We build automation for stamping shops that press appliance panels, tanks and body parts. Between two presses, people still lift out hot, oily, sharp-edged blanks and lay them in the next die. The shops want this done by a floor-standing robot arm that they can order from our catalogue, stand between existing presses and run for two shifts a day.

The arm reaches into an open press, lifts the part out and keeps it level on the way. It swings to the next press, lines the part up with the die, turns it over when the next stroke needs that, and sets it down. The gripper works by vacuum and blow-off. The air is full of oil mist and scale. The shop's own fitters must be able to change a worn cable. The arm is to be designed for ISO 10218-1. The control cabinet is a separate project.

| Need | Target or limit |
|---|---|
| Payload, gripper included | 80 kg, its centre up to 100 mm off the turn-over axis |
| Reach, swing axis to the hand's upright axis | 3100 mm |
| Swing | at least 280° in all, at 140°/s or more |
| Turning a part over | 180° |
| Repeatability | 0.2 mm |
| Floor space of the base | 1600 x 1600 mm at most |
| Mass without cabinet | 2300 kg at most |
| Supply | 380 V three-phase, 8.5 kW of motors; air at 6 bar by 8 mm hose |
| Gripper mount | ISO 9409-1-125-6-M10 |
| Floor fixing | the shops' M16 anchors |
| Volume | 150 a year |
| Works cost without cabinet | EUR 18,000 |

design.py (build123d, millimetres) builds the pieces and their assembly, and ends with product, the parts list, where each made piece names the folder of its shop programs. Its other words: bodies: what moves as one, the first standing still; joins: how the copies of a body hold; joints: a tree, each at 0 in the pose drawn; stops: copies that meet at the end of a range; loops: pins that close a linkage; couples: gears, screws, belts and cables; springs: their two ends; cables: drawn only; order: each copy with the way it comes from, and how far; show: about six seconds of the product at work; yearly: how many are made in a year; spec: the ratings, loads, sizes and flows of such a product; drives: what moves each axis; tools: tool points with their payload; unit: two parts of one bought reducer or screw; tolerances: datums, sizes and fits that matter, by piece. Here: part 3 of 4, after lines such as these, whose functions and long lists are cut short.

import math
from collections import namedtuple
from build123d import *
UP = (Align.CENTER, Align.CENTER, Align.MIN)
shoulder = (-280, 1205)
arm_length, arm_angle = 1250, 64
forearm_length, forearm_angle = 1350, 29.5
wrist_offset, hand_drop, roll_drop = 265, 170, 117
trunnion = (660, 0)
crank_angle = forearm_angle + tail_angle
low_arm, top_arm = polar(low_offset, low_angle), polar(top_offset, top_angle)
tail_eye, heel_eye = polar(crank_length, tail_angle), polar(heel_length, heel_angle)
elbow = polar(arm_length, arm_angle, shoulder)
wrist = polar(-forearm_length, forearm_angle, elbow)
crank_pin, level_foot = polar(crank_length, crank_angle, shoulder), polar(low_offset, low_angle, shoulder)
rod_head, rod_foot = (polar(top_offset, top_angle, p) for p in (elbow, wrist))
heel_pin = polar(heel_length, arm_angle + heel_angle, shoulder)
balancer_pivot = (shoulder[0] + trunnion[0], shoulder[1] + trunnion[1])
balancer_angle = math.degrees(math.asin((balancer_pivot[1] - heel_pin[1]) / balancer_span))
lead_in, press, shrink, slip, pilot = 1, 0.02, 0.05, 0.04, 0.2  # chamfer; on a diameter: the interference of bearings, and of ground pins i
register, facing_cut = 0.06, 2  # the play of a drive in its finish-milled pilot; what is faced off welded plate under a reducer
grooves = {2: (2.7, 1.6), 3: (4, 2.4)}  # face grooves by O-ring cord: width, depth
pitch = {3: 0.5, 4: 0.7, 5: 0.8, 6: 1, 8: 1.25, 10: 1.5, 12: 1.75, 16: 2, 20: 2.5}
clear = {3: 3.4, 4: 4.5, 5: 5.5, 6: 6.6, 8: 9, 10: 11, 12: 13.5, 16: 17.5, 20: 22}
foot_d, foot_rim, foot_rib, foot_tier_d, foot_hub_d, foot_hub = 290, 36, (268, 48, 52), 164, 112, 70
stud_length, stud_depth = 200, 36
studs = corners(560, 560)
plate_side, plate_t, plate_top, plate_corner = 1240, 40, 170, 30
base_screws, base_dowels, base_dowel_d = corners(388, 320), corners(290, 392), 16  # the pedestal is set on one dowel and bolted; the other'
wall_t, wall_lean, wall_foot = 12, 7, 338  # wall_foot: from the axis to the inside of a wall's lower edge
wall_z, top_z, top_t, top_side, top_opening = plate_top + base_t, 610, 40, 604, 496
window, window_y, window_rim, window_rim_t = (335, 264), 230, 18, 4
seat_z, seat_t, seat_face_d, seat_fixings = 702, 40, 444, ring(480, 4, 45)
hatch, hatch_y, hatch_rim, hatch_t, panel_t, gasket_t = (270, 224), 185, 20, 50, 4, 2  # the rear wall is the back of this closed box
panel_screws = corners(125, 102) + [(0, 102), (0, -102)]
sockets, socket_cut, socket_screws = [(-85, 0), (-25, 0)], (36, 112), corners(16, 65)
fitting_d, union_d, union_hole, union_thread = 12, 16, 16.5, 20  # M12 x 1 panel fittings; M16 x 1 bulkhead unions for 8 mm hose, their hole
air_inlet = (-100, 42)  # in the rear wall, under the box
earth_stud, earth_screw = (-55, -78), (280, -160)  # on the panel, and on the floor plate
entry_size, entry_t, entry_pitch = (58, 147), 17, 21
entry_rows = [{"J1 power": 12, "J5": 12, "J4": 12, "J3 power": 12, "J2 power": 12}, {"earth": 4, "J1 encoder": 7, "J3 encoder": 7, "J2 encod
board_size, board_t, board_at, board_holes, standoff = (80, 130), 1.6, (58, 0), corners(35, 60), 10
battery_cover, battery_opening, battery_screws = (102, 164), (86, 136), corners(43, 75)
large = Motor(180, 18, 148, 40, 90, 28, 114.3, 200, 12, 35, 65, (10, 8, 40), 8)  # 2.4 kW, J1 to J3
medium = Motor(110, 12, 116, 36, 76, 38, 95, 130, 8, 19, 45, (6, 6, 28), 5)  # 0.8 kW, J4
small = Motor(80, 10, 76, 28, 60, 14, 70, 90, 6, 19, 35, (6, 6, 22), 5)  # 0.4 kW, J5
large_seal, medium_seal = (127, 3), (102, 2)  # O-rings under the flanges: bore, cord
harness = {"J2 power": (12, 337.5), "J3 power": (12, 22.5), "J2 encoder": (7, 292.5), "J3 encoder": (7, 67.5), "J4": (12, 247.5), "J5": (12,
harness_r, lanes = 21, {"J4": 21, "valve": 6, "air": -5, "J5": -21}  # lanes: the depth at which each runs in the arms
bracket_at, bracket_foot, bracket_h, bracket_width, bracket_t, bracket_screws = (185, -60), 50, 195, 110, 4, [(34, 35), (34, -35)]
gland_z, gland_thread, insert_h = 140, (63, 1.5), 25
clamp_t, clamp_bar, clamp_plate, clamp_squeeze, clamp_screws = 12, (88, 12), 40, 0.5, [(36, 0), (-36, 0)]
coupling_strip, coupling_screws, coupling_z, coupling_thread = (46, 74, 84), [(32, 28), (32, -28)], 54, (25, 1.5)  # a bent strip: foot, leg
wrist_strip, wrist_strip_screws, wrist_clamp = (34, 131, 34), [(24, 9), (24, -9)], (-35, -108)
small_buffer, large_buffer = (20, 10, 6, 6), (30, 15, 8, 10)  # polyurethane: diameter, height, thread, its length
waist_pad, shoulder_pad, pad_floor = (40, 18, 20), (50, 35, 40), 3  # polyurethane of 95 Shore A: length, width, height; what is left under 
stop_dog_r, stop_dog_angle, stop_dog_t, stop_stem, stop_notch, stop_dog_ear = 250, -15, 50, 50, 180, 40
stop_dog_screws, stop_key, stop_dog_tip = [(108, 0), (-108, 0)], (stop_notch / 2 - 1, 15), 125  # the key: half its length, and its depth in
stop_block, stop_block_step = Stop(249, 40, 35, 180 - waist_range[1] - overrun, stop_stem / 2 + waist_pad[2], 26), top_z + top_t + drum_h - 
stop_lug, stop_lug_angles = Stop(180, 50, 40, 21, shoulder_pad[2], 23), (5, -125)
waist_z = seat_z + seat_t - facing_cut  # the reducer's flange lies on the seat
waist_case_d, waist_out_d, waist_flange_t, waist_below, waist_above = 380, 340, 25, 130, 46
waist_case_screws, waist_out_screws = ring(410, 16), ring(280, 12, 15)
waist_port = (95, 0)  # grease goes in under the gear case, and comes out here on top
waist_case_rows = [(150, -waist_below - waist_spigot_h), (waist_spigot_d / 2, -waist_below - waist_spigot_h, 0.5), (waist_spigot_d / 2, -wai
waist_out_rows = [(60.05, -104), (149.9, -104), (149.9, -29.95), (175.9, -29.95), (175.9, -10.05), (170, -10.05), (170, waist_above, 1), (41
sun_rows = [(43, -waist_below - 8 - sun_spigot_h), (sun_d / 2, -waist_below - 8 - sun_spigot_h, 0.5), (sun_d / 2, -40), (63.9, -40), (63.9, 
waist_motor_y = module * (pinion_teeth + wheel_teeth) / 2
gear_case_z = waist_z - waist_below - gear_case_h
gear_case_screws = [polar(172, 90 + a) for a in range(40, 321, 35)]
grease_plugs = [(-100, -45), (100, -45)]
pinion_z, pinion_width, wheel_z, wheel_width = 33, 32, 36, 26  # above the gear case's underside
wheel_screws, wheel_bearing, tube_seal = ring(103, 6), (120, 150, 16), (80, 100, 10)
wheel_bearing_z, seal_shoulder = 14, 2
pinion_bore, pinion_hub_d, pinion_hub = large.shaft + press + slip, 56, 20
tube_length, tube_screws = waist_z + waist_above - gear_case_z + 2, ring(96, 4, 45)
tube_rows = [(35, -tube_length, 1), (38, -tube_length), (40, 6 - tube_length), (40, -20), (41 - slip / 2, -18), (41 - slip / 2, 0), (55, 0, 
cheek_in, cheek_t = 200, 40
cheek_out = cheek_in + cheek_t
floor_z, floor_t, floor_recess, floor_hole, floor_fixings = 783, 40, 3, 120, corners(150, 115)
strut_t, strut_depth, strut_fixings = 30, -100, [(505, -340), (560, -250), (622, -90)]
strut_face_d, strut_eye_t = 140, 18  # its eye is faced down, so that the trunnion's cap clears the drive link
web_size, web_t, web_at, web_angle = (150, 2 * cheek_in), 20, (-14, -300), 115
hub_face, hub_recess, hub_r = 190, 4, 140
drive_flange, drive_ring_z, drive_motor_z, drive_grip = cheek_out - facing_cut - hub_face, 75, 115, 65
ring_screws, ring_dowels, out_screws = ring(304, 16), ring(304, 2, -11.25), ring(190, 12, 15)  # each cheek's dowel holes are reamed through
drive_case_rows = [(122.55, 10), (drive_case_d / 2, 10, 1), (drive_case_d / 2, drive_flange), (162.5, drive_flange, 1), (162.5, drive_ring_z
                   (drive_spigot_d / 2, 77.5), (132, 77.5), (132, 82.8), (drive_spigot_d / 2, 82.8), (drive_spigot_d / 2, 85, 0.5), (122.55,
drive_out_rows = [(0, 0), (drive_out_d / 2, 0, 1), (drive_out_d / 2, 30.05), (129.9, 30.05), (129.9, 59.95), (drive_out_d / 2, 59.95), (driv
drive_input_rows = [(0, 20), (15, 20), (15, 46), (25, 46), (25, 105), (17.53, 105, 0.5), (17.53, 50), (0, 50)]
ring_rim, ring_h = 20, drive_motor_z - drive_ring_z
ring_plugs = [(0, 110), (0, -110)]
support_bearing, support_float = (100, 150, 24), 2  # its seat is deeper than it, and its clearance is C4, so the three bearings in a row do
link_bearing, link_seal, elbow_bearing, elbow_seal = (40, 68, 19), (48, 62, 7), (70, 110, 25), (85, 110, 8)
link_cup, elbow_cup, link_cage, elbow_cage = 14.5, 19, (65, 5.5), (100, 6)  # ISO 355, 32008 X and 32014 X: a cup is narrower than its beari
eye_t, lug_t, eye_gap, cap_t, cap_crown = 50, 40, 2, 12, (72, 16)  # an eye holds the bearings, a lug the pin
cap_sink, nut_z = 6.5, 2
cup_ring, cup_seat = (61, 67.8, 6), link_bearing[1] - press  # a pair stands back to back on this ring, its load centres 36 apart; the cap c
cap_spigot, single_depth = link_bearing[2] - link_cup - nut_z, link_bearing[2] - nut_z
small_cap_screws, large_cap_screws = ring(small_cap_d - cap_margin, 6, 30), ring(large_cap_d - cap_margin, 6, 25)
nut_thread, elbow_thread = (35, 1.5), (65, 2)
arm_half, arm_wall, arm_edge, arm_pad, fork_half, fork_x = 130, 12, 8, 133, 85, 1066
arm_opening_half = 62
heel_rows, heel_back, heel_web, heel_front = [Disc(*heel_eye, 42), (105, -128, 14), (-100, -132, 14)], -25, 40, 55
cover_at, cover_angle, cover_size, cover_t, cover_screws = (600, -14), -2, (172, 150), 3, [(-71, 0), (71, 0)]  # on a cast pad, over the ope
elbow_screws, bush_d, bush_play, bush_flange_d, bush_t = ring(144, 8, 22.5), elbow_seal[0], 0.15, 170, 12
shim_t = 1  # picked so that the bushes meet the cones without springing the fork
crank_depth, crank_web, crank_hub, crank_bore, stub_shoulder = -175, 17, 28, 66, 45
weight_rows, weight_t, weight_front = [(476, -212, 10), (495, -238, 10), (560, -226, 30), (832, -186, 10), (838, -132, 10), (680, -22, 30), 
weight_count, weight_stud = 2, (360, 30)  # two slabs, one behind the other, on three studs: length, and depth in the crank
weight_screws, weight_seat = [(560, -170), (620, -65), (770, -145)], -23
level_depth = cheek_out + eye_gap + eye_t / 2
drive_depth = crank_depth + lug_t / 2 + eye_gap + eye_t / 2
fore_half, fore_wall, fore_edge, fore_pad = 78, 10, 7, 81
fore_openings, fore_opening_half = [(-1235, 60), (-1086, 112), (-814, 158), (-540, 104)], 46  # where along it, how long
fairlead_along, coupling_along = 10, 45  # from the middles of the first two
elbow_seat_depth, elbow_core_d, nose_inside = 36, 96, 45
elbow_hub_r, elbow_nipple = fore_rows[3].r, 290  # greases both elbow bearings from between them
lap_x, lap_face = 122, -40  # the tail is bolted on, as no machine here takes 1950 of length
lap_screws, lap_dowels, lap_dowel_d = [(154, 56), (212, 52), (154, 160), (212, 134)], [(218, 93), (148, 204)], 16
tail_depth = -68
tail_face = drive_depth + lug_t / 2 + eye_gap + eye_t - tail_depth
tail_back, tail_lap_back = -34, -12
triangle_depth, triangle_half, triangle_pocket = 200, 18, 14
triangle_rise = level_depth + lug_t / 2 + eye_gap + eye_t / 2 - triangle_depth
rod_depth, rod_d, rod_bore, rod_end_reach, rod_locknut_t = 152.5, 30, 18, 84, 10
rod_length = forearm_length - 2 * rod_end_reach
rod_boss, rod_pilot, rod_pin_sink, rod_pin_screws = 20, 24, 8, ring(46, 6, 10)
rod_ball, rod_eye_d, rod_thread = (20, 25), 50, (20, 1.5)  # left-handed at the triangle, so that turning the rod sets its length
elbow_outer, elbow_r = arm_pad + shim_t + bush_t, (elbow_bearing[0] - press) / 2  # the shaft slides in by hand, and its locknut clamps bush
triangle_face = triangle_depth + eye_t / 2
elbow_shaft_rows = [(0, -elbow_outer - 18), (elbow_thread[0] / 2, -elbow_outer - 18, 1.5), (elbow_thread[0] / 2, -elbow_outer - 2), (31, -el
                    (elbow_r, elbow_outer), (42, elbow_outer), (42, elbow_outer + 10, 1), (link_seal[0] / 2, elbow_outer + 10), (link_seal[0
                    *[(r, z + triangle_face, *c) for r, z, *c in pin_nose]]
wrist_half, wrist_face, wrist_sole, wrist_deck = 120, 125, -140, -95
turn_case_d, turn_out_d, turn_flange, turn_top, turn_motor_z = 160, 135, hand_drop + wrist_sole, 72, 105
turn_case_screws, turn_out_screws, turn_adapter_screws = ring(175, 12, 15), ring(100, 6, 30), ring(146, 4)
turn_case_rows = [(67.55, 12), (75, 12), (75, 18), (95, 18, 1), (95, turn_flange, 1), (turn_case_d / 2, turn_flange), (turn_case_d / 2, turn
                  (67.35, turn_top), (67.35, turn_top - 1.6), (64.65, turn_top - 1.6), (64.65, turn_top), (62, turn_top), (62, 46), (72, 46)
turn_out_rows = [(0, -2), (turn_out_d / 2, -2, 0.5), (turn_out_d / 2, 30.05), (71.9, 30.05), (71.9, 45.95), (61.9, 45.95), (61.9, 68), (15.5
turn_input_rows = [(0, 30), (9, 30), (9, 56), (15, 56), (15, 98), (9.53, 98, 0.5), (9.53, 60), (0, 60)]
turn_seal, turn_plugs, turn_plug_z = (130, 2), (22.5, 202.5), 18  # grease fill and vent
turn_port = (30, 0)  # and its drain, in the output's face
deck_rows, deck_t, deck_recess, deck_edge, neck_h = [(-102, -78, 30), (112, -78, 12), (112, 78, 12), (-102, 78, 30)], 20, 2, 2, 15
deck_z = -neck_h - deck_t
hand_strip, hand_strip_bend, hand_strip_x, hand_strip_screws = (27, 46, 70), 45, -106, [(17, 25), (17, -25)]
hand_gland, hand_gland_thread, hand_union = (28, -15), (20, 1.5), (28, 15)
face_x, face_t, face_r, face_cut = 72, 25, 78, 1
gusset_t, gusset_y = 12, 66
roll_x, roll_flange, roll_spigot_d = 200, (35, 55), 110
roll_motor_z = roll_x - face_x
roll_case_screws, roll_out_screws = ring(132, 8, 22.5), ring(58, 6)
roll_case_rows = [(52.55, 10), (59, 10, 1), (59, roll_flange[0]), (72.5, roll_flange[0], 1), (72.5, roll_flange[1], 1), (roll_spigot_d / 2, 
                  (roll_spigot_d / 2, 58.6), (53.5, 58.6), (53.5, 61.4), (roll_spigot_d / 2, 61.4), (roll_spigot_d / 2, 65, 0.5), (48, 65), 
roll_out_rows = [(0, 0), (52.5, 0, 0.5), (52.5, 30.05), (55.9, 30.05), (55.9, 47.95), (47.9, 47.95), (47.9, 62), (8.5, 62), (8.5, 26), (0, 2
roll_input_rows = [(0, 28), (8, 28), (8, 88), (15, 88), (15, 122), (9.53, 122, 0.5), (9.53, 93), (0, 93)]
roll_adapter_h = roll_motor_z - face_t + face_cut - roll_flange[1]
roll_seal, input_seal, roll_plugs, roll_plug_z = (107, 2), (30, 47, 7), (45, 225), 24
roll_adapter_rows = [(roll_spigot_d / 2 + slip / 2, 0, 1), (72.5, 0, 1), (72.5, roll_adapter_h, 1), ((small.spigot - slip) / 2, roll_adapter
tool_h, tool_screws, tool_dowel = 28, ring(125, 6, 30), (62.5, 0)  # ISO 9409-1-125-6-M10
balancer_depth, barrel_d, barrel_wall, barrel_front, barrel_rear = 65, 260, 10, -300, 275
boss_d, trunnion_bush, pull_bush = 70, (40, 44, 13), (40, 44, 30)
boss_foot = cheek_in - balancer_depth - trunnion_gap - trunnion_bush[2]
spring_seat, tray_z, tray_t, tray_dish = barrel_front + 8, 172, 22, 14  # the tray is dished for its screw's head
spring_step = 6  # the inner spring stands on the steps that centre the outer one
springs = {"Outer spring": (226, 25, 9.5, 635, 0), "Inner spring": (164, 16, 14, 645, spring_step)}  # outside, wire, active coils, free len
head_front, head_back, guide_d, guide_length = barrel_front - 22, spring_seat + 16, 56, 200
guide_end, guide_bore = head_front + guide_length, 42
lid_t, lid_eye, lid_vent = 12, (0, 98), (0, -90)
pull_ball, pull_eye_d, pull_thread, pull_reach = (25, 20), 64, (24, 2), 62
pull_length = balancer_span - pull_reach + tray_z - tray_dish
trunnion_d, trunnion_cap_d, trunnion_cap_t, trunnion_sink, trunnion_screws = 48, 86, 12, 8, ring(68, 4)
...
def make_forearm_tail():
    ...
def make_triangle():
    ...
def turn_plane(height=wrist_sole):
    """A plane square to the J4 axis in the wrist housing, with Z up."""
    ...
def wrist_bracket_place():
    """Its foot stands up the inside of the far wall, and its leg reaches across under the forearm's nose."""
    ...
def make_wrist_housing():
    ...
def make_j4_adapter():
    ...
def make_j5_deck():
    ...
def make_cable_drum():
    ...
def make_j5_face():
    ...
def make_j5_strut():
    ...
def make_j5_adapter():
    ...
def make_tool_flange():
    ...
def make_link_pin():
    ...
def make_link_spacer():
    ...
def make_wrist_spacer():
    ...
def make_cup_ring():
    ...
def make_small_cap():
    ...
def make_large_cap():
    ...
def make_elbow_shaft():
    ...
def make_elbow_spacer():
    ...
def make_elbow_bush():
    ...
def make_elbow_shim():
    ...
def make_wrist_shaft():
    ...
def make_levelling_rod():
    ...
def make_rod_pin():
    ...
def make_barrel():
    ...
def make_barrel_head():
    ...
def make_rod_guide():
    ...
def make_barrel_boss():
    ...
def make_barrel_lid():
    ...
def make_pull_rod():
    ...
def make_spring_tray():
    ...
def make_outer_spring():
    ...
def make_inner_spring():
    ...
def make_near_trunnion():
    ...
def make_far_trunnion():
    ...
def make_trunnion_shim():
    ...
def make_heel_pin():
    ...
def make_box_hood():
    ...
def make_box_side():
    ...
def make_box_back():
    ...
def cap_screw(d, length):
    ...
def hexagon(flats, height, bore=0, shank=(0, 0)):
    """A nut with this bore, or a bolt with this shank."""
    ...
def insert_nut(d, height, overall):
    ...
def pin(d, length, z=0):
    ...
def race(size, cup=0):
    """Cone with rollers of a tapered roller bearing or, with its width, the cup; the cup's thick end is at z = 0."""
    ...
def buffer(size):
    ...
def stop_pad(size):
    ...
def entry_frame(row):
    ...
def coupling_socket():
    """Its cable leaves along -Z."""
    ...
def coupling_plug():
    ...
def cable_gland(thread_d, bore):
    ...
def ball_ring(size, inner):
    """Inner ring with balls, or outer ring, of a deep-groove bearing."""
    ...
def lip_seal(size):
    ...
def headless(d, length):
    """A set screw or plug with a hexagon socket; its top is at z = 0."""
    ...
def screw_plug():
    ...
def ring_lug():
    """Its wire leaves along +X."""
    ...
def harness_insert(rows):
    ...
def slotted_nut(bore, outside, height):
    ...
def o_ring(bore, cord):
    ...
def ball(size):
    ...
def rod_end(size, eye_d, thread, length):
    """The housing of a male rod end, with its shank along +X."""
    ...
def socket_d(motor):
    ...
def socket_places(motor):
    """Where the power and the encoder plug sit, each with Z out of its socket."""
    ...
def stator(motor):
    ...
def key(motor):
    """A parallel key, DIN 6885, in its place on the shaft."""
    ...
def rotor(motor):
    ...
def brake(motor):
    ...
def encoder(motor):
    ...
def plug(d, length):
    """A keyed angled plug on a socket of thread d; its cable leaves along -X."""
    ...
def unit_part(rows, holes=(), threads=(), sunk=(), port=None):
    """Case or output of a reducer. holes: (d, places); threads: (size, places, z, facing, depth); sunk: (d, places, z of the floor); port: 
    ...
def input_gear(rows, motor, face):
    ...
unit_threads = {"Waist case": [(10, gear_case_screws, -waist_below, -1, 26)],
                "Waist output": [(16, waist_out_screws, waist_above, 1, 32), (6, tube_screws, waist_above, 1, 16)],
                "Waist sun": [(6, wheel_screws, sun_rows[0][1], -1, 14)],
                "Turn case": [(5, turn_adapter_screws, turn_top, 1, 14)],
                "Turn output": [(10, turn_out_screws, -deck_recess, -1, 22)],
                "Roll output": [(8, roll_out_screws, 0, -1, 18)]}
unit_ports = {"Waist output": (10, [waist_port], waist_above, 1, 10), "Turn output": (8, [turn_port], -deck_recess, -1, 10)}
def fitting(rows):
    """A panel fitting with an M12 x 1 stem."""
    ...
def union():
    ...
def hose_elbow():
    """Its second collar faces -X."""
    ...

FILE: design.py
def pressure_switch():
    with BuildPart() as piece:
        add(fitting([(0, 0)]))
        extrude(oblong((32, 32), 4), 26)
        extrude(oblong((24, 38), 4, (0, -35)), 20)
    return piece.part


def valve():
    with BuildPart() as piece:
        with Locations((valve_x, 0)):
            Box(*valve_size, align=UP)
        with on(valve_size[2], valve_screws):
            Hole(clear[5] / 2)
    return piece.part


def heavy_socket():
    with BuildPart() as piece:
        extrude(oblong((44, 142), 4), 4)
        extrude(oblong((43, 118), 5), 36)
        extrude(oblong([v - 1 for v in socket_cut], 3), -20)
        with on(14, [(0, 32), (0, -32)]):
            Box(53, 22, 16, align=UP)
        with BuildSketch(Plane.XY.offset(36)):
            RectangleRounded(35, 110, 3)
        extrude(amount=-12, mode=Mode.SUBTRACT)
        with on(4, socket_screws):
            Hole(clear[4] / 2, 4)
    return piece.part


def eye_bolt():
    with BuildPart() as piece:
        revolve(section([(0, -17), (5, -17, 0.6), (5, 0), (12.5, 0), (10, 8), (0, 8)]), Axis.Z)
        with Locations((0, 0, 22.5)):
            Torus(17.5, 5, rotation=(0, 90, 0))
    return piece.part


def spacer_post():
    with BuildPart() as piece:
        add(hexagon(5.5, standoff, shank=(3, panel_t)))
        with on(standoff):
            Hole(1.5, 7)
    return piece.part


# ================================================================ where everything stands
def flat(at, angle=0, depth=0):
    """The place of a link: its origin at this (x, z), turned by angle."""
    return Location(Plane((at[0], -depth, at[1]), (math.cos(math.radians(angle)), 0, math.sin(math.radians(angle))), (0, -1, 0)))


def spots(place, z, places=((0, 0),), facing=1):
    return [place * Location((x, y, z), (0 if facing > 0 else 180, 0, 0)) for x, y in places]


def spot(place, z, at=(0, 0), facing=1):
    return spots(place, z, [at], facing)[0]


def point(place, x=0, y=0, z=0):
    return [round(v, 3) for v in (place * Pos(x, y, z)).position]


def way(place, x=0, y=0, z=1):
    return [round(v, 6) for v in (place * Pos(x, y, z)).position - place.position]


WALLS = [Rot(0, 0, a) * Pos(0, -wall_foot, wall_z) * Rot(90 - wall_lean, 0, 0) for a in (0, 180, -90, 90)]
HATCH = WALLS[3] * Pos(0, hatch_y, wall_t)
PANEL, ENTRIES = HATCH * Pos(0, 0, hatch_t + gasket_t), spots(HATCH, -wall_t, sockets, -1)
BATTERY = spot(PANEL, panel_t + gasket_t, board_at)
BOARD = spot(BATTERY, -standoff, facing=-1)
WAIST, GEARS = Pos(0, 0, waist_z), Pos(0, 0, gear_case_z)
FRAME, ARM, CRANK = flat(shoulder), flat(shoulder, arm_angle), flat(shoulder, crank_angle, crank_depth)
FORE, TAIL = flat(elbow, forearm_angle), flat(elbow, forearm_angle, tail_depth)
DRIVE, LEVEL = flat(crank_pin, arm_angle, drive_depth), flat(level_foot, arm_angle, level_depth)
TRIANGLE, WRIST = flat(elbow, 0, triangle_depth), flat(wrist)
SHOULDERS = [spot(FRAME, side * hub_face, facing=side) for side in (1, -1)]
HUBS = [spot(flat(shoulder, a), side * hub_face, facing=side) for a, side in ((arm_angle, 1), (crank_angle, -1))]
ELBOWS = [spot(ARM, side * arm_pad, (arm_length, 0), side) for side in (1, -1)]
TURN = WRIST * turn_plane(-hand_drop).location
ROLL = TURN * Plane((roll_x, 0, -roll_drop), (0, -1, 0), (-1, 0, 0)).location
TOOL = spot(ROLL, 0, facing=-1)
HAND_BRACKET, WRIST_BRACKET, COUPLING_BRACKET = spot(TURN, bracket_t - neck_h, (hand_strip_x, 0), -1), WRIST * wrist_bracket_place(), FORE * coupling_place()
HAND_GLAND, HAND_UNION = spots(HAND_BRACKET * leg_face(hand_strip_bend), 0, [hand_gland, hand_union])
COUPLINGS = spots(COUPLING_BRACKET * leg_face(), -bracket_t, [(coupling_z, -lanes[name]) for name in ("J4", "J5")])
COVER = ARM * cover_plane().location
STOP_DOG = Pos(0, 0, floor_z + floor_t) * stop_dog_place()
STOP_BLOCK = Rot(0, 0, stop_dog_angle + 180) * Pos(stop_block.r, 0, seat_z + seat_t)
STOP_LUGS = [spot(flat(shoulder, a), side * cheek_in, (stop_lug.r, 0), -side) for a, side in zip(stop_lug_angles, (1, -1))]
WAIST_PADS, SHOULDER_PADS = [STOP_BLOCK * place for place in pad_places(stop_block)], [lug * place for lug in STOP_LUGS for place in pad_places(stop_lug)]
CRANK_BUFFERS = [CRANK * place for place in crank_buffers()]
WEIGHT_BACK = spot(CRANK, weight_seat - weight_count * weight_t)
ELBOW_NIPPLE = FORE * radial(elbow_hub_r, elbow_nipple, 0)
BARREL = flat(balancer_pivot, balancer_angle, balancer_depth) * Rot(0, 90, 0)
BOSSES = [spot(flat(balancer_pivot), balancer_depth + side * boss_foot, facing=side) for side in (1, -1)]
TRUNNION_SHIMS = [spot(FRAME, cheek_out - facing_cut, trunnion), spot(FRAME, strut_depth + strut_t - strut_eye_t, trunnion, -1)]
TRUNNIONS = [spot(p, trunnion_shim[1]) for p in TRUNNION_SHIMS]
PULL = flat(heel_pin, balancer_angle, balancer_depth)
ROD_ENDS = [flat(rod_foot, forearm_angle, rod_depth), flat(rod_head, forearm_angle + 180, rod_depth)]
ROD_LOCKNUTS = [p * Pos(rod_end_reach - rod_locknut_t, 0) * Rot(0, 90, 0) for p in ROD_ENDS]
ROD_PINS = [spot(WRIST, wrist_face, top_arm), spot(TRIANGLE, -rod_boss, top_arm, -1)]
BOX = FORE * box_plane().location
BOX_SIDE = BOX * Pos(0, box_t - box_half, 0) * Rot(90, 0, 0)
SILENCER, SWITCH, AIR_INLET = spot(BOX, box_height, knob_at), spot(BOX_SIDE, box_t, gauge_at), spot(WALLS[3], wall_t, air_inlet)
HOSE_ELBOWS = [spot(BOX_SIDE, box_t, outlet_at), FORE * ridge_plane().location]
MOTORS = [spot(GEARS, 0, (0, waist_motor_y), -1), *(place * Pos(0, 0, drive_motor_z) for place in SHOULDERS)]
TURN_MOTOR, ROLL_MOTOR = TURN * Pos(0, 0, turn_motor_z), ROLL * Pos(0, 0, roll_motor_z) * Rot(0, 0, 180)
POWER_PLUGS, ENCODER_PLUGS = ([m * socket_places(large)[k] * Rot(0, 0, a) for m, a in zip(MOTORS, (-90, 0, 180))] for k in (0, 1))
WRIST_PLUGS = [TURN_MOTOR * socket_places(medium)[0] * Rot(0, 0, 90), ROLL_MOTOR * socket_places(small)[0] * Rot(0, 0, -90)]
power_plug, hybrid_plug, small_plug = (28, 76), (23, 36), (16, 34)
GLAND = Plane((*bracket_at, plate_top + gland_z), (0, 0, 1), (-1, 0, 0)).location
INSERT = WAIST * Pos(0, 0, waist_above + 5 - insert_h)
EARTHS = [spot(PANEL, 0, earth_stud, -1), spot(PANEL, -1, earth_stud, -1) * Rot(0, 0, 180), Pos(*earth_screw, plate_top) * Rot(0, 0, 90)]
# the clamps at shoulder, elbow, nose and wrist: where the cables come in, and on which side of them the fixed half lies
Clamp = namedtuple("Clamp", "place side body")
CLAMPS = [Clamp(ARM * foot_mouth(), 1, "lower arm"), Clamp(FORE * inlet_mouth(), -1, "forearm"), Clamp(FORE * fore_mouth(0, fairlead_along), -1, "forearm"),
          Clamp(WRIST * Pos(*wrist_clamp) * radial(-clamp_t / 2, 180, 0), 1, "wrist")]
BLOCKS, BARS = ([c.place if c.side == side else spot(c.place, clamp_t, facing=-1) for c in CLAMPS] for side in (1, -1))
CLAMP_SCREWS = [spots(block * clamp_face(), clamp_bar[1], clamp_screws) for block in BLOCKS]
BLOCK_SCREWS = [s for c, half in zip(CLAMPS, (arm_opening_half, fore_opening_half, fore_opening_half)) for s in spots(c.place, clamp_t, clamp_fixings(half, c.side))]
PINION = GEARS * Pos(0, waist_motor_y, pinion_z)

WRIST_GREASE = ([TURN * radial(turn_case_d / 2 - 1, a, turn_top + turn_plug_z) for a in turn_plugs]
                + [ROLL * radial(roll_adapter_rows[1][0] - 1, a, roll_flange[1] + roll_plug_z) for a in roll_plugs] + [spot(TURN, -deck_recess, turn_port, -1)])
# the face under each cap, and the bodies of its eye and its pin
Pivot = namedtuple("Pivot", "place eye pin")
PIVOTS = [Pivot(spot(LEVEL, eye_t / 2), "levelling link", "frame"), Pivot(spot(TRIANGLE, triangle_rise + eye_t / 2, low_arm), "triangle", "levelling link"),
          Pivot(spot(DRIVE, eye_t / 2), "drive link", "crank"), Pivot(spot(TAIL, tail_face, tail_eye), "forearm", "drive link"),
          Pivot(spot(TRIANGLE, eye_t / 2), "triangle", "lower arm"),
          Pivot(spot(WRIST, wrist_face), "wrist", "forearm"), Pivot(spot(WRIST, -wrist_face, facing=-1), "wrist", "forearm")]
PINNED, PAIRED, SINGLE = PIVOTS[:4], PIVOTS[:5], PIVOTS[5:]
LINK_BEARINGS = [b for p in PAIRED for b in (spot(p.place, -single_depth - cup_ring[2], facing=-1), spot(p.place, -single_depth))] + [spot(p.place, -single_depth) for p in SINGLE]
LINK_SEALS = [spot(p.place, -eye_t) for p in PAIRED] + [spot(p.place, -single_depth - link_cage[1] - link_seal[2]) for p in SINGLE]
CAP_SCREWS = [s for k, p in enumerate(PIVOTS) for s in spots(p.place, cap_t - cap_sink, small_cap_screws if k in (0, 1, 4) else large_cap_screws)]
ELBOW_BEARINGS = [spot(FORE, side * (fore_pad - elbow_seat_depth), facing=side) for side in (1, -1)]


if __name__ == "__main__":
    foot, window_wall, window_frame, drive_ring, j5_strut = make_foot(), make_window_wall(), make_window_rim(), make_drive_ring(), make_j5_strut()
    link_pin, spacer, wide_spacer, small_cap, large_cap = make_link_pin(), make_link_spacer(), make_wrist_spacer(), make_small_cap(), make_large_cap()
    bush, rod_pin, barrel_boss, fairlead = make_elbow_bush(), make_rod_pin(), make_barrel_boss(), make_fairlead()
    rod_eye, rod_locknut = rod_end(rod_ball, rod_eye_d, rod_thread, rod_end_reach + 30), hexagon(30, rod_locknut_t, rod_thread[0])

    def each(places, piece):
        return [place * piece for place in places]

    assembly = Compound(children=[
        Pos(0, 0, plate_top - plate_t) * make_floor_plate(),  # Floor plate-1
        *each(spots(Pos(), 0, studs), foot),  # Foot
        *each(spots(Pos(), foot_hub - stud_depth + stud_length, studs), pin(20, stud_length, -stud_length)),  # Foot stud
        *each(spots(Pos(), foot_hub, studs), hexagon(30, 18, 20)),  # Foot nut
        *each(spots(Pos(), plate_top - plate_t, studs, -1), hexagon(30, 18, 20)),  # Plate nut
        Pos(*bracket_at, plate_top) * make_harness_bracket(),  # Harness bracket-1
        *each(spots(Pos(*bracket_at), plate_top + bracket_t, bracket_screws), cap_screw(8, 16)),  # Bracket screw
        GLAND * harness_insert([(0, -14), (gland_thread[0] / 2, -14, 1), (gland_thread[0] / 2, 0), (39, 0), (39, 18, 3), (0, 18)]),  # Harness gland-1
        spot(GLAND, -bracket_t, facing=-1) * hexagon(75, 8, gland_thread[0]),  # Gland nut-1
        INSERT * harness_insert([(0, 0), (tube_rows[0][0], 0, 1), (tube_rows[0][0], insert_h), (0, insert_h)]),  # Tube insert-1
        BLOCKS[0] * make_shoulder_block(),  # Shoulder block-1
        BLOCKS[1] * fairlead,  # Elbow block-1
        BLOCKS[2] * fairlead,  # Fairlead-1
        *each(BLOCK_SCREWS, cap_screw(5, 20)),  # Block screw
        *each(BARS + BLOCKS[3:], make_clamp_bar()),  # Clamp bar
        *each([s for pair in CLAMP_SCREWS[:3] for s in pair], cap_screw(5, 25)),  # Clamp screw
        *each(CLAMP_SCREWS[3], cap_screw(5, 30)),  # Wrist clamp screw
        WRIST_BRACKET * make_wrist_bracket(),  # Wrist bracket-1
        *each(spots(WRIST_BRACKET, fork_half - wrist_half, wrist_strip_screws, -1), cap_screw(5, 40)),  # Wrist bracket screw
        COUPLING_BRACKET * make_coupling_bracket(),  # Coupling bracket-1
        *each(spots(COUPLING_BRACKET, 0, coupling_screws, -1), cap_screw(5, 12)),  # Coupling screw
        *each(COUPLINGS, coupling_socket()),  # Coupling socket
        *each([spot(p, bracket_t) for p in COUPLINGS], hexagon(30, 5, coupling_thread[0])),  # Coupling nut
        *each(COUPLINGS, coupling_plug()),  # Coupling plug
        spot(ENTRIES[0], entry_t, facing=-1) * entry_frame(entry_rows[0]),  # Entry block-1
        spot(ENTRIES[1], entry_t, facing=-1) * entry_frame(entry_rows[1]),  # Signal entry-1
        *each([s for p in ENTRIES for s in spots(p, entry_t, socket_screws)], cap_screw(5, 25)),  # Entry screw
        BOX * Pos(*box_duct) * turned([(11, -fore_wall), (duct_d / 2, -fore_wall, 1), (duct_d / 2, 0), (17, 0), (17, 2, 0.5), (11, 2, 1)]),  # Duct grommet-1
        *each(EARTHS, ring_lug()),  # Earth lug
        *each([spot(PANEL, panel_t, earth_stud), spot(EARTHS[2], 1)], cap_screw(6, 12)),  # Earth screw
        spot(EARTHS[1], 1) * hexagon(10, 5.2, 6),  # Earth nut-1
        Pos(0, 0, plate_top) * make_pedestal_base(),  # Pedestal base-1
        *each(spots(Pos(), plate_top - 26, base_dowels[::2]), pin(base_dowel_d, 50)),  # Base dowel
        *each(spots(Pos(), wall_z, base_screws), sleeve(21, 37, 3)),  # Base washer
        *each(spots(Pos(), wall_z + 3, base_screws), hexagon(30, 12.5, shank=(20, 70))),  # Base bolt
        *each(WALLS[:2], window_wall),  # Window wall
        *each([wall * Pos(0, window_y, wall_t) for wall in WALLS[:2]], window_frame),  # Window rim
        WALLS[2] * make_front_wall(),  # Front wall-1
        WALLS[3] * make_rear_wall(),  # Rear wall-1
        Pos(0, 0, top_z) * make_pedestal_top(),  # Pedestal top-1
        Pos(0, 0, top_z + top_t) * make_drum(),  # Drum-1
        Pos(0, 0, seat_z) * make_reducer_seat(),  # Reducer seat-1
        STOP_BLOCK * make_stop_block(),  # Stop block-1
        STOP_DOG * Pos(0, stop_dog_t / 2) * Rot(90, 0, 0) * make_stop_dog(),  # Stop dog-1
        *each(spots(STOP_DOG, stop_dog_ear, stop_dog_screws), cap_screw(16, 65)),  # Stop screw
        *each(STOP_LUGS, make_stop_lug()),  # Stop lug
        *each(WAIST_PADS, stop_pad(waist_pad)),  # Waist pad
        *each(SHOULDER_PADS, stop_pad(shoulder_pad)),  # Shoulder pad
        *each([spot(p, pad_floor) for p in WAIST_PADS + SHOULDER_PADS], cap_screw(5, 12)),  # Pad screw
        CRANK_BUFFERS[0] * buffer(large_buffer),  # Large buffer-1
        CRANK_BUFFERS[1] * buffer(small_buffer),  # Small buffer-1
        HATCH * make_connector_frame(),  # Connector frame-1
        HATCH * Pos(0, 0, hatch_t) * make_panel_gasket(),  # Panel gasket-1
        PANEL * make_connector_panel(),  # Connector panel-1
        *each(spots(PANEL, panel_t, panel_screws), cap_screw(6, 16)),  # Panel screw
        *each(spots(PANEL, panel_t, sockets), heavy_socket()),  # Heavy socket
        *each([s for at in sockets for s in spots(PANEL * Pos(*at), panel_t + 4, socket_screws)], cap_screw(4, 8)),  # Socket screw
        spot(BATTERY, -gasket_t) * make_battery_gasket(),  # Battery gasket-1
        BATTERY * make_battery_cover(),  # Battery cover-1
        *each(spots(BATTERY, panel_t, battery_screws), cap_screw(4, 12)),  # Battery screw
        *each(spots(BATTERY, 0, board_holes, -1), spacer_post()),  # Board post
        BOARD * make_brake_board(),  # Brake board-1
        *each(spots(BOARD, board_t, board_holes), cap_screw(3, 6)),  # Board screw
        *each([AIR_INLET, HAND_UNION], union()),  # Air union
        SILENCER * fitting([(20, 0, 1), (20, 26, 5), (0, 26)]),  # Silencer-1
        SWITCH * pressure_switch(),  # Pressure switch-1
        *each(HOSE_ELBOWS, hose_elbow()),  # Hose elbow
        *each([spot(place, -box_t, facing=-1) for place in (SILENCER, SWITCH)], hexagon(18, 6, fitting_d)),  # Fitting nut
        *each([spot(place, -t, facing=-1) for place, t in ((AIR_INLET, wall_t), (HAND_UNION, bracket_t), (HOSE_ELBOWS[0], box_t))], hexagon(union_d + 3, 5, union_d)),  # Union nut
        WAIST * unit_part(waist_case_rows, [(clear[12], waist_case_screws)], unit_threads["Waist case"]),  # Waist case-1
        WAIST * unit_part(waist_out_rows, threads=unit_threads["Waist output"], port=unit_ports["Waist output"]),  # Waist output-1
        WAIST * unit_part(sun_rows, threads=unit_threads["Waist sun"]),  # Waist sun-1
        *each(spots(WAIST, waist_flange_t, waist_case_screws), cap_screw(12, 50)),  # Waist case screw
        GEARS * make_gear_case(),  # Gear case-1
        *each(spots(GEARS, 0, gear_case_screws, -1), cap_screw(10, 90)),  # Gear case screw
        GEARS * Pos(0, 0, wheel_z) * make_waist_wheel(),  # Waist wheel-1
        *each(spots(GEARS, wheel_bearing_z + 8, wheel_screws, -1), cap_screw(6, 45)),  # Wheel screw
        GEARS * Pos(0, 0, wheel_bearing_z) * ball_ring(wheel_bearing, True),  # Wheel bearing inner-1
        GEARS * Pos(0, 0, wheel_bearing_z) * ball_ring(wheel_bearing, False),  # Wheel bearing outer-1
        PINION * make_waist_pinion(),  # Waist pinion-1
        PINION * radial((large.shaft + press) / 2 + 10, 90, -pinion_hub / 2) * headless(8, 10),  # Pinion screw-1
        GEARS * Pos(0, 0, seal_shoulder) * lip_seal(tube_seal),  # Tube seal-1
        WAIST * Pos(0, 0, waist_above) * make_cable_tube(),  # Cable tube-1
        *each(spots(WAIST, waist_above + 8, tube_screws), cap_screw(6, 20)),  # Tube screw
        *each(spots(GEARS, 0, grease_plugs, -1) + [s for p in SHOULDERS for s in spots(p, drive_motor_z, ring_plugs)] + [spot(WAIST, waist_above, waist_port)], screw_plug()),  # Grease plug
        *each(WRIST_GREASE, headless(8, 7)),  # Wrist plug
        *each([spot(m, -grooves[3][1] / 2) for m in MOTORS], o_ring(*large_seal)),  # Large motor seal
        *each(MOTORS, stator(large)),  # Large stator
        *each(MOTORS, rotor(large)),  # Large rotor
        *each(MOTORS, brake(large)),  # Large brake
        *each(MOTORS, encoder(large)),  # Large encoder
        *each(MOTORS, key(large)),  # Large key
        *each(spots(MOTORS[0], large.flange, motor_screws(large)), cap_screw(12, 45)),  # Waist motor screw
        *each([s for m in MOTORS[1:] for s in spots(m, large.flange, motor_screws(large))], cap_screw(12, 35)),  # Large motor screw
        *each(POWER_PLUGS, plug(*power_plug)),  # Power plug
        *each(ENCODER_PLUGS, plug(*small_plug)),  # Small plug
        *each(WRIST_PLUGS, plug(*hybrid_plug)),  # Hybrid plug
        Pos(0, 0, floor_z) * make_frame_floor(),  # Frame floor-1
        *each(spots(Pos(), floor_z + floor_t, waist_out_screws), cap_screw(16, 65)),  # Floor screw
        FRAME * Pos(0, 0, cheek_in) * make_near_cheek(),  # Near cheek-1
        FRAME * Pos(0, 0, -cheek_out) * make_far_cheek(),  # Far cheek-1
        FRAME * Pos(0, 0, strut_depth) * make_strut(),  # Strut-1
        FRAME * Pos(*web_at) * Rot(0, 0, web_angle) * Rot(90, 0, 0) * Pos(0, 0, -web_t / 2) * make_front_web(),  # Front web-1
        SHOULDERS[0] * (case := unit_part(drive_case_rows, [(clear[12], ring_screws), (10, ring_dowels)])),  # Arm case-1
        HUBS[0] * (output := unit_part(drive_out_rows, [(clear[16], out_screws)], sunk=[(26, out_screws, drive_grip)])),  # Arm output-1
        SHOULDERS[0] * (input_shaft := input_gear(drive_input_rows, large, drive_motor_z)),  # Arm input-1
        SHOULDERS[1] * case,  # Crank case-1
        HUBS[1] * output,  # Crank output-1
        SHOULDERS[1] * input_shaft,  # Crank input-1
        *each([spot(p, drive_input_rows[0][1] + large.centre + 1, facing=-1) for p in SHOULDERS], cap_screw(8, 35)),  # Input screw
        *each([s for p in HUBS for s in spots(p, drive_grip, out_screws)], cap_screw(16, 90)),  # Hub screw
        *each([p * Pos(0, 0, 80.15) for p in SHOULDERS], o_ring(264, 4)),  # Ring seal
        *each([p * Pos(0, 0, drive_ring_z) for p in SHOULDERS], drive_ring),  # Drive ring
        *each([s for p in SHOULDERS for s in spots(p, drive_flange - 20, ring_dowels)], pin(10, 60)),  # Ring dowel
        *each([s for p in SHOULDERS for s in spots(p, drive_ring_z + ring_rim, ring_screws)], cap_screw(12, 70)),  # Ring screw
        ARM * make_lower_arm(),  # Lower arm-1
        COVER * make_arm_cover(),  # Arm cover-1
        *each(spots(COVER, cover_t, cover_screws), cap_screw(6, 16)),  # Cover screw
        ARM * Pos(0, 0, -arm_half) * ball_ring(support_bearing, True),  # Support bearing inner-1
        ARM * Pos(0, 0, -arm_half) * ball_ring(support_bearing, False),  # Support bearing outer-1
        CRANK * make_crank(),  # Crank-1
        *each([spot(CRANK, weight_seat - (k + 1) * weight_t) for k in range(weight_count)], make_counterweight()),  # Counterweight
        *each(spots(CRANK, weight_seat + weight_stud[1], weight_screws), pin(20, weight_stud[0], -weight_stud[0])),  # Weight stud
        *each(spots(WEIGHT_BACK, 0, weight_screws, -1), sleeve(21, 37, 3)),  # Weight washer
        *each(spots(WEIGHT_BACK, -3, weight_screws, -1), insert_nut(20, 18, 24)),  # Weight nut
        DRIVE * make_drive_link(),  # Drive link-1
        LEVEL * make_levelling_link(),  # Levelling link-1
        FORE * make_forearm(),  # Forearm-1
        TAIL * make_forearm_tail(),  # Forearm tail-1
        *each(spots(TAIL, tail_lap_back + 21, lap_screws, -1), cap_screw(20, 45)),  # Tail screw
        *each(spots(FORE, lap_face - 28, lap_dowels), pin(lap_dowel_d, 50)),  # Tail dowel
        TRIANGLE * make_triangle(),  # Triangle-1
        *each(ELBOW_BEARINGS, race(elbow_bearing)),  # Elbow cone
        *each(ELBOW_BEARINGS, race(elbow_bearing, elbow_cup)),  # Elbow cup
        *each([p * Pos(0, 0, elbow_bearing[2] + 2) for p in ELBOW_BEARINGS], lip_seal((bush_d - bush_play, *elbow_seal[1:]))),  # Elbow seal
        FORE * make_elbow_spacer(),  # Elbow spacer-1
        *each(ELBOWS, make_elbow_shim()),  # Elbow shim
        *each([spot(p, shim_t) for p in ELBOWS], bush),  # Elbow bush
        *each([s for p in ELBOWS for s in spots(p, shim_t + bush_t, elbow_screws)], cap_screw(10, 30)),  # Elbow screw
        spot(ARM, 0, (arm_length, 0)) * make_elbow_shaft(),  # Elbow shaft-1
        spot(ELBOWS[1], shim_t + bush_t) * slotted_nut(elbow_thread[0], 85, 12),  # Elbow nut-1
        *each([p.place for p in PINNED], link_pin),  # Link pin
        *each([spot(p.place, -eye_t - eye_gap) for p in PINNED], spacer),  # Link spacer
        *each([spot(p.place, fore_pad - wrist_face) for p in SINGLE], wide_spacer),  # Wrist spacer
        WRIST * make_wrist_shaft(),  # Wrist shaft-1
        *each(LINK_BEARINGS, race(link_bearing)),  # Link cone
        *each(LINK_BEARINGS, race(link_bearing, link_cup)),  # Link cup
        *each([spot(p.place, -single_depth - cup_ring[2]) for p in PAIRED], make_cup_ring()),  # Cup ring
        *each(LINK_SEALS, lip_seal(link_seal)),  # Link seal
        *each([spot(p.place, nut_z) for p in PIVOTS], slotted_nut(nut_thread[0], 52, 8)),  # Pivot nut
        *each([PIVOTS[k].place for k in (0, 1, 4)], small_cap),  # Small cap
        *each([p.place for p in PIVOTS[2:4]], large_cap),  # Bright cap
        *each([p.place for p in SINGLE], large_cap),  # Wrist cap
        *each(CAP_SCREWS, cap_screw(6, 16)),  # Cap screw
        ROD_ENDS[0] * Pos(rod_end_reach, 0) * Rot(0, 90, 0) * make_levelling_rod(),  # Levelling rod-1
        ROD_ENDS[0] * rod_eye,  # Rod end-1
        ROD_ENDS[1] * rod_eye,  # Left rod end-1
        ROD_ENDS[0] * ball(rod_ball),  # Rod ball-1
        ROD_ENDS[1] * ball(rod_ball),  # Left rod ball-1
        ROD_LOCKNUTS[0] * rod_locknut,  # Rod locknut-1
        ROD_LOCKNUTS[1] * rod_locknut,  # Left rod locknut-1
        *each(ROD_PINS, rod_pin),  # Rod pin
        *each([spot(p, 40) for p in ROD_PINS], sleeve(17, 30, 3)),  # Rod washer
        *each([spot(p, 43) for p in ROD_PINS], insert_nut(16, 14.8, 19.6)),  # Rod nut
        *each(spots(ROD_PINS[0], -2 * rod_boss, rod_pin_screws, -1), cap_screw(6, 50)),  # Wrist pin screw
        *each(spots(ROD_PINS[1], rod_pin_sink - 2 * rod_boss, rod_pin_screws, -1), cap_screw(6, 40)),  # Triangle pin screw
        WRIST * make_wrist_housing(),  # Wrist housing-1
        TURN * unit_part(turn_case_rows, [(clear[8], turn_case_screws)], unit_threads["Turn case"]),  # Turn case-1
        TURN * unit_part(turn_out_rows, threads=unit_threads["Turn output"], port=unit_ports["Turn output"]),  # Turn output-1
        TURN * input_gear(turn_input_rows, medium, turn_motor_z),  # Turn input-1
        spot(TURN, turn_input_rows[0][1] + medium.centre + 1, facing=-1) * cap_screw(5, 30),  # Turn input screw-1
        *each(spots(TURN, 18, turn_case_screws, -1), cap_screw(8, 35)),  # Turn case screw
        TURN * Pos(0, 0, turn_top) * make_j4_adapter(),  # J4 adapter-1
        spot(TURN, turn_top - grooves[2][1] / 2) * o_ring(*turn_seal),  # Turn seal-1
        spot(TURN_MOTOR, -grooves[2][1] / 2) * o_ring(*medium_seal),  # Medium motor seal-1
        *each(spots(TURN, turn_motor_z - 6, turn_adapter_screws), cap_screw(5, 35)),  # Adapter screw
        TURN_MOTOR * stator(medium),  # Medium stator-1
        TURN_MOTOR * rotor(medium),  # Medium rotor-1
        TURN_MOTOR * brake(medium),  # Medium brake-1
        TURN_MOTOR * encoder(medium),  # Medium encoder-1
        TURN_MOTOR * key(medium),  # Medium key-1
        *each(spots(TURN_MOTOR, medium.flange, motor_screws(medium)), cap_screw(8, 25)),  # Medium motor screw
        TURN * Pos(0, 0, deck_z) * make_j5_deck(),  # J5 deck-1
        *each(spots(TURN, deck_z, turn_out_screws, -1), cap_screw(10, 50)),  # Deck screw
        TURN * make_cable_drum(),  # Cable drum-1
        HAND_BRACKET * make_hand_bracket(),  # Hand bracket-1
        *each(spots(HAND_BRACKET, bracket_t + deck_t, hand_strip_screws), cap_screw(5, 25)),  # Hand bracket screw

        HAND_GLAND * cable_gland(hand_gland_thread[0], harness["J5"][0]),  # Hand gland-1
        spot(HAND_GLAND, -bracket_t, facing=-1) * hexagon(24, 6, hand_gland_thread[0]),  # Hand gland nut-1
        ROLL * Pos(0, 0, roll_motor_z - face_t) * make_j5_face(),  # J5 face-1
        *each([TURN * Pos(0, y + gusset_t / 2) * Rot(90, 0, 0) for y in (gusset_y, -gusset_y)], j5_strut),  # J5 strut
        ROLL * Pos(0, 0, roll_flange[1]) * make_j5_adapter(),  # J5 adapter-1
        spot(ROLL, roll_flange[1] + 5) * o_ring(*roll_seal),  # Roll seal-1
        spot(ROLL, roll_flange[1] + roll_adapter_h + 3, facing=-1) * lip_seal(input_seal),  # Input seal-1
        ROLL * unit_part(roll_case_rows, [(clear[6], roll_case_screws)]),  # Roll case-1
        ROLL * unit_part(roll_out_rows, threads=unit_threads["Roll output"]),  # Roll output-1
        ROLL * Rot(0, 0, 180) * input_gear(roll_input_rows, small, roll_motor_z),  # Roll input-1
        spot(ROLL, roll_input_rows[0][1] + small.centre + 1, facing=-1) * cap_screw(5, 65),  # Roll input screw-1
        *each(spots(ROLL, roll_flange[0], roll_case_screws, -1), cap_screw(6, 80)),  # Roll case screw
        ROLL_MOTOR * stator(small),  # Small stator-1
        ROLL_MOTOR * rotor(small),  # Small rotor-1
        ROLL_MOTOR * brake(small),  # Small brake-1
        ROLL_MOTOR * encoder(small),  # Small encoder-1
        ROLL_MOTOR * key(small),  # Small key-1
        *each(spots(ROLL_MOTOR, small.flange, motor_screws(small)), cap_screw(6, 20)),  # Small motor screw
        TOOL * make_tool_flange(),  # Tool flange-1
        *each(spots(TOOL, tool_h - 16.5, roll_out_screws), cap_screw(8, 25)),  # Flange screw
        *each(spots(TOOL, tool_h, tool_screws), cap_screw(10, 16)),  # Tool screw
        BARREL * make_barrel(),  # Barrel-1
        BARREL * make_barrel_head(),  # Barrel head-1
        *each(BOSSES, barrel_boss),  # Barrel boss
        *each(BOSSES, sleeve(*trunnion_bush)),  # Trunnion bush
        BARREL * make_rod_guide(),  # Rod guide-1
        *each([spot(BARREL, z) for z in (head_front, guide_end - pull_bush[2])], sleeve(*pull_bush)),  # Pull bush
        spot(BARREL, spring_seat) * make_outer_spring(),  # Outer spring-1
        spot(BARREL, spring_seat + spring_step) * make_inner_spring(),  # Inner spring-1
        spot(BARREL, tray_z - tray_dish - pull_length) * make_pull_rod(),  # Pull rod-1
        spot(BARREL, tray_z) * make_spring_tray(),  # Spring tray-1
        spot(BARREL, tray_z + tray_t - tray_dish) * cap_screw(20, 55),  # Tray screw-1
        spot(BARREL, barrel_rear) * make_barrel_lid(),  # Barrel lid-1
        spot(BARREL, barrel_rear + lid_t) * headless(20, 16),  # Jack plug-1
        spot(BARREL, barrel_rear + lid_t, lid_eye) * eye_bolt(),  # Eye bolt-1
        PULL * rod_end(pull_ball, pull_eye_d, pull_thread, pull_reach + 32),  # Pull end-1
        PULL * ball(pull_ball),  # Pull ball-1
        PULL * Pos(pull_reach - 12, 0) * Rot(0, 90, 0) * hexagon(36, 12, pull_thread[0]),  # Pull locknut-1
        spot(ARM, 0, heel_eye) * make_heel_pin(),  # Heel pin-1
        spot(ARM, heel_front + pull_ball[1], heel_eye) * sleeve(21, 37, 3),  # Heel washer-1
        spot(ARM, heel_front + pull_ball[1] + 3, heel_eye) * insert_nut(20, 18, 24),  # Heel nut-1
        *each(TRUNNION_SHIMS, make_trunnion_shim()),  # Trunnion shim
        TRUNNIONS[0] * make_near_trunnion(),  # Near trunnion-1
        TRUNNIONS[1] * make_far_trunnion(),  # Far trunnion-1
        *each([s for p in TRUNNIONS for s in spots(p, trunnion_cap_t - trunnion_sink, trunnion_screws)], cap_screw(8, 25)),  # Trunnion screw
        *each([spot(p, trunnion_cap_t) for p in TRUNNIONS] + [ELBOW_NIPPLE], hexagon(9, 3, shank=(8, 6.5))),  # Grease nipple
        BOX * valve(),  # Valve-1
        *each(spots(BOX, valve_size[2], valve_screws), cap_screw(5, 45)),  # Valve screw
        BOX * make_box_hood(),  # Box hood-1
        BOX_SIDE * make_box_side(),  # Box side-1
        BOX * Pos(0, box_half) * Rot(90, 0, 0) * make_box_back(),  # Box back-1
        *each(spots(BOX, box_t, box_screws), cap_screw(5, 10)),  # Box screw
    ])


# ================================================================ the product
def n(name, first=1, last=None):
    """Copies by number."""
    return [f"{name}-{k}" for k in range(first, (last or first) + 1)]


def one(*names):
    return [f"{name}-1" for name in names]


def nth(name, count, k):
    """The k-th set of so many copies, from 0."""
    return n(name, k * count + 1, (k + 1) * count)


def made(name, material, finish, folder=None, **more):
    return {name: {"folder": folder or name.lower().replace(" ", "_"), "material": material, "finish": finish, **more}}


def bought(what, finish, grams, *threads, material="steel", **more):
    return {"bought": what, "finish": finish, "material": material, "grams": grams, **({"threads": list(threads)} if threads else {}), **more}


def thread(male, d, lead, start, end):
    return {"male": male, "d": d, "pitch": lead, "from": list(start), "to": list(end)}


def tapped_holes(name):
    rows = [(*row, pitch[row[0]]) for row in unit_threads.get(name, [])] + [(*row, 1) for part, row in unit_ports.items() if part == name]
    return [thread(False, d, lead, (x, y, z), (x, y, z - facing * depth)) for d, places, z, facing, depth, lead in rows for x, y in places]


def reducer(name, what, grams, finish="blackened steel", last="input"):
    return {f"{name} {part}": bought(what, finish, g, *tapped_holes(f"{name} {part}")) for part, g in zip(("case", "output", last), grams)}


def servo(name, motor, what, grams):
    power, signal = (thread(True, d, 1, point(place), point(place, z=12)) for d, place in zip((socket_d(motor), 16), socket_places(motor)))
    centre = thread(False, motor.centre, pitch[motor.centre], (0, 0, -motor.reach), (0, 0, 2.5 * motor.centre - motor.reach))
    threads = ([power], [centre], [], [signal] * (motor is large))
    return {f"{name} {part}": bought(what, "steel" if part == "rotor" else BLACK, g, *t) for part, g, t in zip(("stator", "rotor", "brake", "encoder"), grams, threads)}


def screws(sizes):
    return {name: {"bought": f"ISO4762 {size}", "finish": "blackened steel"} for size, names in sizes.items() for name in names}


def stem(length=14, d=fitting_d, lead=1):
    return thread(True, d, lead, (0, 0, 0), (0, 0, -length))


RED, BLACK, GREY = "#e41e2b paint", "#17181a paint", "#3c3e41 paint"
IRON, MILD, PLATE, ALLOY, LIGHT = "ductile iron", "mild steel S235", "structural steel S355", "alloy steel 42CrMo4", "aluminium 6061-T6"
pieces = {}
for material, finish, names in [
        ("cast iron", BLACK, ["Foot"]),
        (MILD, BLACK, ["Floor plate", "Pedestal base", "Window wall", "Window rim", "Front wall", "Rear wall", "Pedestal top", "Drum", "Reducer seat", "Connector frame", "Connector panel", "Battery cover"]),
        (PLATE, BLACK, ["Stop block"]),
        ("aluminium A356", BLACK, ["Gear case"]),
        ("case-hardening steel 16MnCr5", "steel", ["Waist wheel", "Waist pinion"]),
        (MILD, RED, ["Counterweight", "Coupling bracket", "Trunnion shim"]),
        (PLATE, RED, ["Frame floor", "Near cheek", "Far cheek", "Strut", "Front web", "Stop lug", "Stop dog"]),
        (IRON, RED, ["Lower arm", "Crank", "Drive link", "Levelling link", "Forearm", "Forearm tail", "Triangle"]),
        ("aluminium A356", RED, ["Wrist housing"]),
        ("steel DC01", RED, ["Box hood", "Box side", "Box back", "Arm cover"]),
        ("steel DC01", "steel", ["Elbow shim"]),
        (MILD, "zinc steel", ["Harness bracket"]),
        (MILD, "blackened steel", ["Wrist bracket", "Hand bracket"]),
        ("rubber NBR", "black rubber", ["Panel gasket", "Battery gasket"]),
        ("acetal (POM)", "black plastic", ["Shoulder block", "Fairlead", "Clamp bar"]),
        ("steel C45", "zinc steel", ["Drive ring", "Tool flange"]),
        ("steel C45", "blackened steel", ["Cable tube", "Elbow bush", "Elbow spacer", "Link spacer", "Wrist spacer", "Cup ring", "Spring tray", "Rod guide", "Near trunnion", "Far trunnion"]),
        (ALLOY, "blackened steel", ["Elbow shaft", "Link pin", "Wrist shaft", "Rod pin", "Heel pin"]),
        (LIGHT, "#25272b anodised", ["Small cap", "Cable drum"]),
        (LIGHT, "#55585c anodised", ["J4 adapter", "J5 adapter"]),
        (MILD, GREY, ["J5 deck", "J5 face", "J5 strut"]),
        (PLATE, "#26282c paint", ["Barrel", "Barrel head", "Barrel boss", "Barrel lid"]),
        ("stainless steel 304", "stainless steel", ["Levelling rod"]),
        ("hardened shaft steel", "steel", ["Pull rod"]),
        ("spring steel", "blackened steel", list(springs)),
        ("FR4", "green plastic", ["Brake board"])]:
    for name in names:
        pieces |= made(name, material, finish)
pieces["Foot"]["threads"] = [thread(False, 20, pitch[20], (0, 0, foot_hub), (0, 0, foot_hub - stud_depth - 4))]
pieces["Floor plate"]["threads"] = [thread(False, 20, pitch[20], (*at, plate_t), (*at, 0)) for at in studs + base_screws]
pieces["Levelling rod"]["threads"] = [thread(False, *rod_thread, (0, 0, z), (0, 0, z + deep)) for z, deep in ((0, 40), (rod_length, -40))]
pieces["Pull rod"]["threads"] = [thread(False, *pull_thread, (0, 0, 0), (0, 0, 42)), thread(False, 20, pitch[20], (0, 0, pull_length), (0, 0, pull_length - 38))]
pieces["Crank"]["threads"] = [thread(False, 20, pitch[20], (*at, weight_seat), (*at, weight_seat + 34)) for at in weight_screws]
pieces["Elbow shaft"]["threads"] = [thread(True, *elbow_thread, (0, 0, elbow_shaft_rows[0][1]), (0, 0, -elbow_outer - 2)), thread(True, *nut_thread, (0, 0, elbow_shaft_rows[-1][1]), (0, 0, triangle_face + nut_z + 2))]
pieces |= made("Elbow block", "acetal (POM)", "black plastic", "fairlead") | made("Bright cap", LIGHT, "aluminium", "large_cap") | made("Wrist cap", LIGHT, "#25272b anodised", "large_cap")
# a reducer is drawn as its case, output and input, without its discs, pins and seals
pieces |= reducer("Waist", "hollow cycloidal reducer 320C, 35.61:1, 3136 N m, with main bearings and seals", (36000, 41000, 2500), last="sun")
pieces |= reducer("Arm", "cycloidal reducer 320E, 141:1, 3136 N m, with main bearings and seals", (11500, 28500, 800))
pieces |= reducer("Crank", "cycloidal reducer 320E, 118.5:1, 3136 N m, with main bearings and seals", (11500, 28500, 800))
pieces |= reducer("Turn", "cycloidal reducer 40E, 105:1, 412 N m, with main bearings and seals", (3200, 5900, 200))
pieces |= reducer("Roll", "cycloidal reducer 20E, 81:1, 167 N m, with main bearings and seals", (1700, 2800, 200), "steel")
pieces |= servo("Large", large, "AC servo motor 180, 380 V 2.4 kW, 15.3 N m at 1500 rpm, 3200 rpm at most, with shaft oil seal, thermal protector, 24 V brake and absolute encoder", (11500, 4800, 3200, 500))
pieces |= servo("Medium", medium, "AC servo motor 110, 380 V 0.8 kW, 3.8 N m at 2000 rpm, 3000 rpm at most, with shaft oil seal, thermal protector, 24 V brake and absolute encoder", (3300, 1200, 1100, 300))
pieces |= servo("Small", small, "AC servo motor 80, 380 V 0.4 kW 1.3 N m, 3000 rpm, with shaft oil seal, thermal protector, 24 V brake and absolute encoder", (1300, 500, 500, 150))
# grade 12.9 in the drives and links (tightened as 8.8 in aluminium), and all set with threadlocker, which also seals those that reach a grease room
pieces |= screws({"M3x6": ["Board screw"], "M4x8": ["Socket screw"], "M4x12": ["Battery screw"], "M5x10": ["Box screw"], "M5x12": ["Coupling screw", "Pad screw"], "M5x20": ["Block screw"], "M5x25": ["Clamp screw", "Entry screw", "Hand bracket screw"],
                  "M5x30": ["Turn input screw", "Wrist clamp screw"], "M5x35": ["Adapter screw"], "M5x40": ["Wrist bracket screw"], "M5x45": ["Valve screw"], "M5x65": ["Roll input screw"],
                  "M6x12": ["Earth screw"], "M6x16": ["Panel screw", "Cap screw", "Cover screw"], "M6x20": ["Tube screw", "Small motor screw"], "M6x40": ["Triangle pin screw"], "M6x45": ["Wheel screw"], "M6x50": ["Wrist pin screw"], "M6x80": ["Roll case screw"],
                  "M8x16": ["Bracket screw"], "M8x35": ["Input screw", "Turn case screw"], "M8x25": ["Medium motor screw", "Flange screw", "Trunnion screw"],
                  "M10x16": ["Tool screw"], "M10x30": ["Elbow screw"], "M10x50": ["Deck screw"], "M10x90": ["Gear case screw"],
                  "M12x35": ["Large motor screw"], "M12x45": ["Waist motor screw"], "M12x50": ["Waist case screw"], "M12x70": ["Ring screw"], "M16x65": ["Floor screw", "Stop screw"], "M16x90": ["Hub screw"], "M20x45": ["Tail screw"], "M20x55": ["Tray screw"]})
pieces |= {name: {"bought": what, "finish": "blackened steel"} for name, what in {"Foot stud": f"ROD M20x{stud_length}", "Foot nut": "ISO4032 M20", "Plate nut": "ISO4032 M20", "Base washer": "ISO7089 M20", "Base bolt": "ISO4017 M20x70",
                                                                                         "Weight stud": f"ROD M20x{weight_stud[0]}", "Weight washer": "ISO7089 M20", "Weight nut": "ISO7040 M20", "Jack plug": "ISO4026 M20x16"}.items()}
pieces |= {name: {"bought": what} for name, what in {
    "Base dowel": "ISO2338 16x50", "Tail dowel": "ISO2338 16x50", "Ring dowel": "ISO2338 10x60", "Earth nut": "ISO4032 M6", "Pinion screw": "ISO4026 M8x10",
    "Ring seal": "ORING 264x4", "Large motor seal": "ORING 127x3", "Medium motor seal": "ORING 102x2", "Turn seal": "ORING 130x2", "Roll seal": "ORING 107x2", "Fitting nut": "ISO4035 M12x1", "Rod locknut": "ISO4035 M20x1.5",
    "Pull locknut": "ISO4035 M24x2", "Rod washer": "ISO7089 M16", "Rod nut": "ISO7040 M16", "Heel washer": "ISO7089 M20", "Heel nut": "ISO7040 M20"}.items()}
ROD_END = "maintenance-free long-shank rod end, steel on PTFE fabric, 20 bore, M20 x 1.5"
PULL_END = "maintenance-free sealed rod end GAR 25 UK-2RS, hard chrome on PTFE fabric, 25 bore, M24 x 2"
rod_shank = thread(True, *rod_thread, (rod_end_reach - 25, 0, 0), (rod_end_reach + 30, 0, 0))
pieces |= {
    "Link cone": bought("tapered roller bearing 32008 X, 40 x 68 x 19", "steel", 170), "Link cup": bought("tapered roller bearing 32008 X, 40 x 68 x 19", "steel", 100),
    "Elbow cone": bought("tapered roller bearing 32014 X, 70 x 110 x 25", "steel", 540), "Elbow cup": bought("tapered roller bearing 32014 X, 70 x 110 x 25", "steel", 300),
    "Support bearing inner": bought("ball bearing 6020-2RS C4, 100 x 150 x 24", "steel", 700), "Support bearing outer": bought("ball bearing 6020-2RS C4, 100 x 150 x 24", "steel", 550),
    "Wheel bearing inner": bought("ball bearing 6824, 120 x 150 x 16", "steel", 330), "Wheel bearing outer": bought("ball bearing 6824, 120 x 150 x 16", "steel", 240),
    "Link seal": bought("lip seal 48 x 62 x 7", "black rubber", 10, material="rubber NBR"), "Elbow seal": bought("lip seal 85 x 110 x 8", "black rubber", 40, material="rubber NBR"),
    "Tube seal": bought("lip seal 80 x 100 x 10", "black rubber", 35, material="rubber NBR"), "Input seal": bought("lip seal 30 x 47 x 7", "black rubber", 12, material="rubber NBR"),
    **{name: bought(f"polyurethane buffer {d} x {height}, with M{size} stud", "black rubber", grams, stem(length, size, pitch[size]), material="TPU")
       for name, (d, height, size, length), grams in (("Small buffer", small_buffer, 10), ("Large buffer", large_buffer, 30))},
    **{name: bought(f"polyurethane stop pad {length} x {width} x {height}, 95 Shore A, with a moulded-in washer for an M5 screw", "black rubber", grams, material="TPU")
       for name, (length, width, height), grams in (("Waist pad", waist_pad, 17), ("Shoulder pad", shoulder_pad, 82))},
    "Pivot nut": bought("locknut KM7, M35 x 1.5, self-locking", "steel", 55, thread(False, *nut_thread, (0, 0, 0), (0, 0, 8))),
    "Elbow nut": bought("locknut KM13, M65 x 2, self-locking", "blackened steel", 220, thread(False, *elbow_thread, (0, 0, 0), (0, 0, 12))),
    "Rod end": bought(ROD_END, "zinc steel", 330, rod_shank), "Rod ball": bought(ROD_END, "steel", 90),
    "Left rod end": bought(f"{ROD_END} left-hand", "zinc steel", 330, rod_shank), "Left rod ball": bought(f"{ROD_END} left-hand", "steel", 90),
    "Left rod locknut": bought("thin hexagon nut ISO 8675, M20 x 1.5 left-hand", "steel", 35, thread(False, *rod_thread, (0, 0, 0), (0, 0, rod_locknut_t))),
    "Pull end": bought(PULL_END, "blackened steel", 470, thread(True, *pull_thread, (pull_reach - 22, 0, 0), (pull_reach + 32, 0, 0))), "Pull ball": bought(PULL_END, "steel", 110),
    "Trunnion bush": bought("wrapped bronze bush 40 x 44 x 13", "bronze", 28, material="bronze"), "Pull bush": bought("wrapped bronze bush 40 x 44 x 30, PTFE-lined, runs dry", "bronze", 65, material="bronze"),
    "Large key": bought("parallel key DIN 6885 A 10 x 8 x 40", "steel", 24), "Medium key": bought("parallel key DIN 6885 A 6 x 6 x 28", "steel", 8), "Small key": bought("parallel key DIN 6885 A 6 x 6 x 22", "steel", 6),
    "Power plug": bought("keyed angled servo plug M28, 600 V 30 A", "#222426 paint", 190, thread(False, power_plug[0], 1, (0, 0, 1), (0, 0, 12)), material="zinc"),
    "Small plug": bought("keyed angled servo plug M16, 600 V 9 A", "#222426 paint", 55, thread(False, small_plug[0], 1, (0, 0, 1), (0, 0, 12)), material="zinc"),
    "Hybrid plug": bought("keyed angled hybrid servo plug M23, 600 V 20 A, with brake and encoder contacts", "#222426 paint", 120, thread(False, hybrid_plug[0], 1, (0, 0, 1), (0, 0, 12)), material="zinc"),
    "Coupling socket": bought("keyed hybrid bulkhead coupling M23, 600 V 20 A, with brake and encoder contacts and cable clamp", "nickel", 110, thread(True, *coupling_thread, (0, 0, 0), (0, 0, 11)),
                              thread(True, hybrid_plug[0], 1, (0, 0, 11), (0, 0, 23)), material="zinc"),
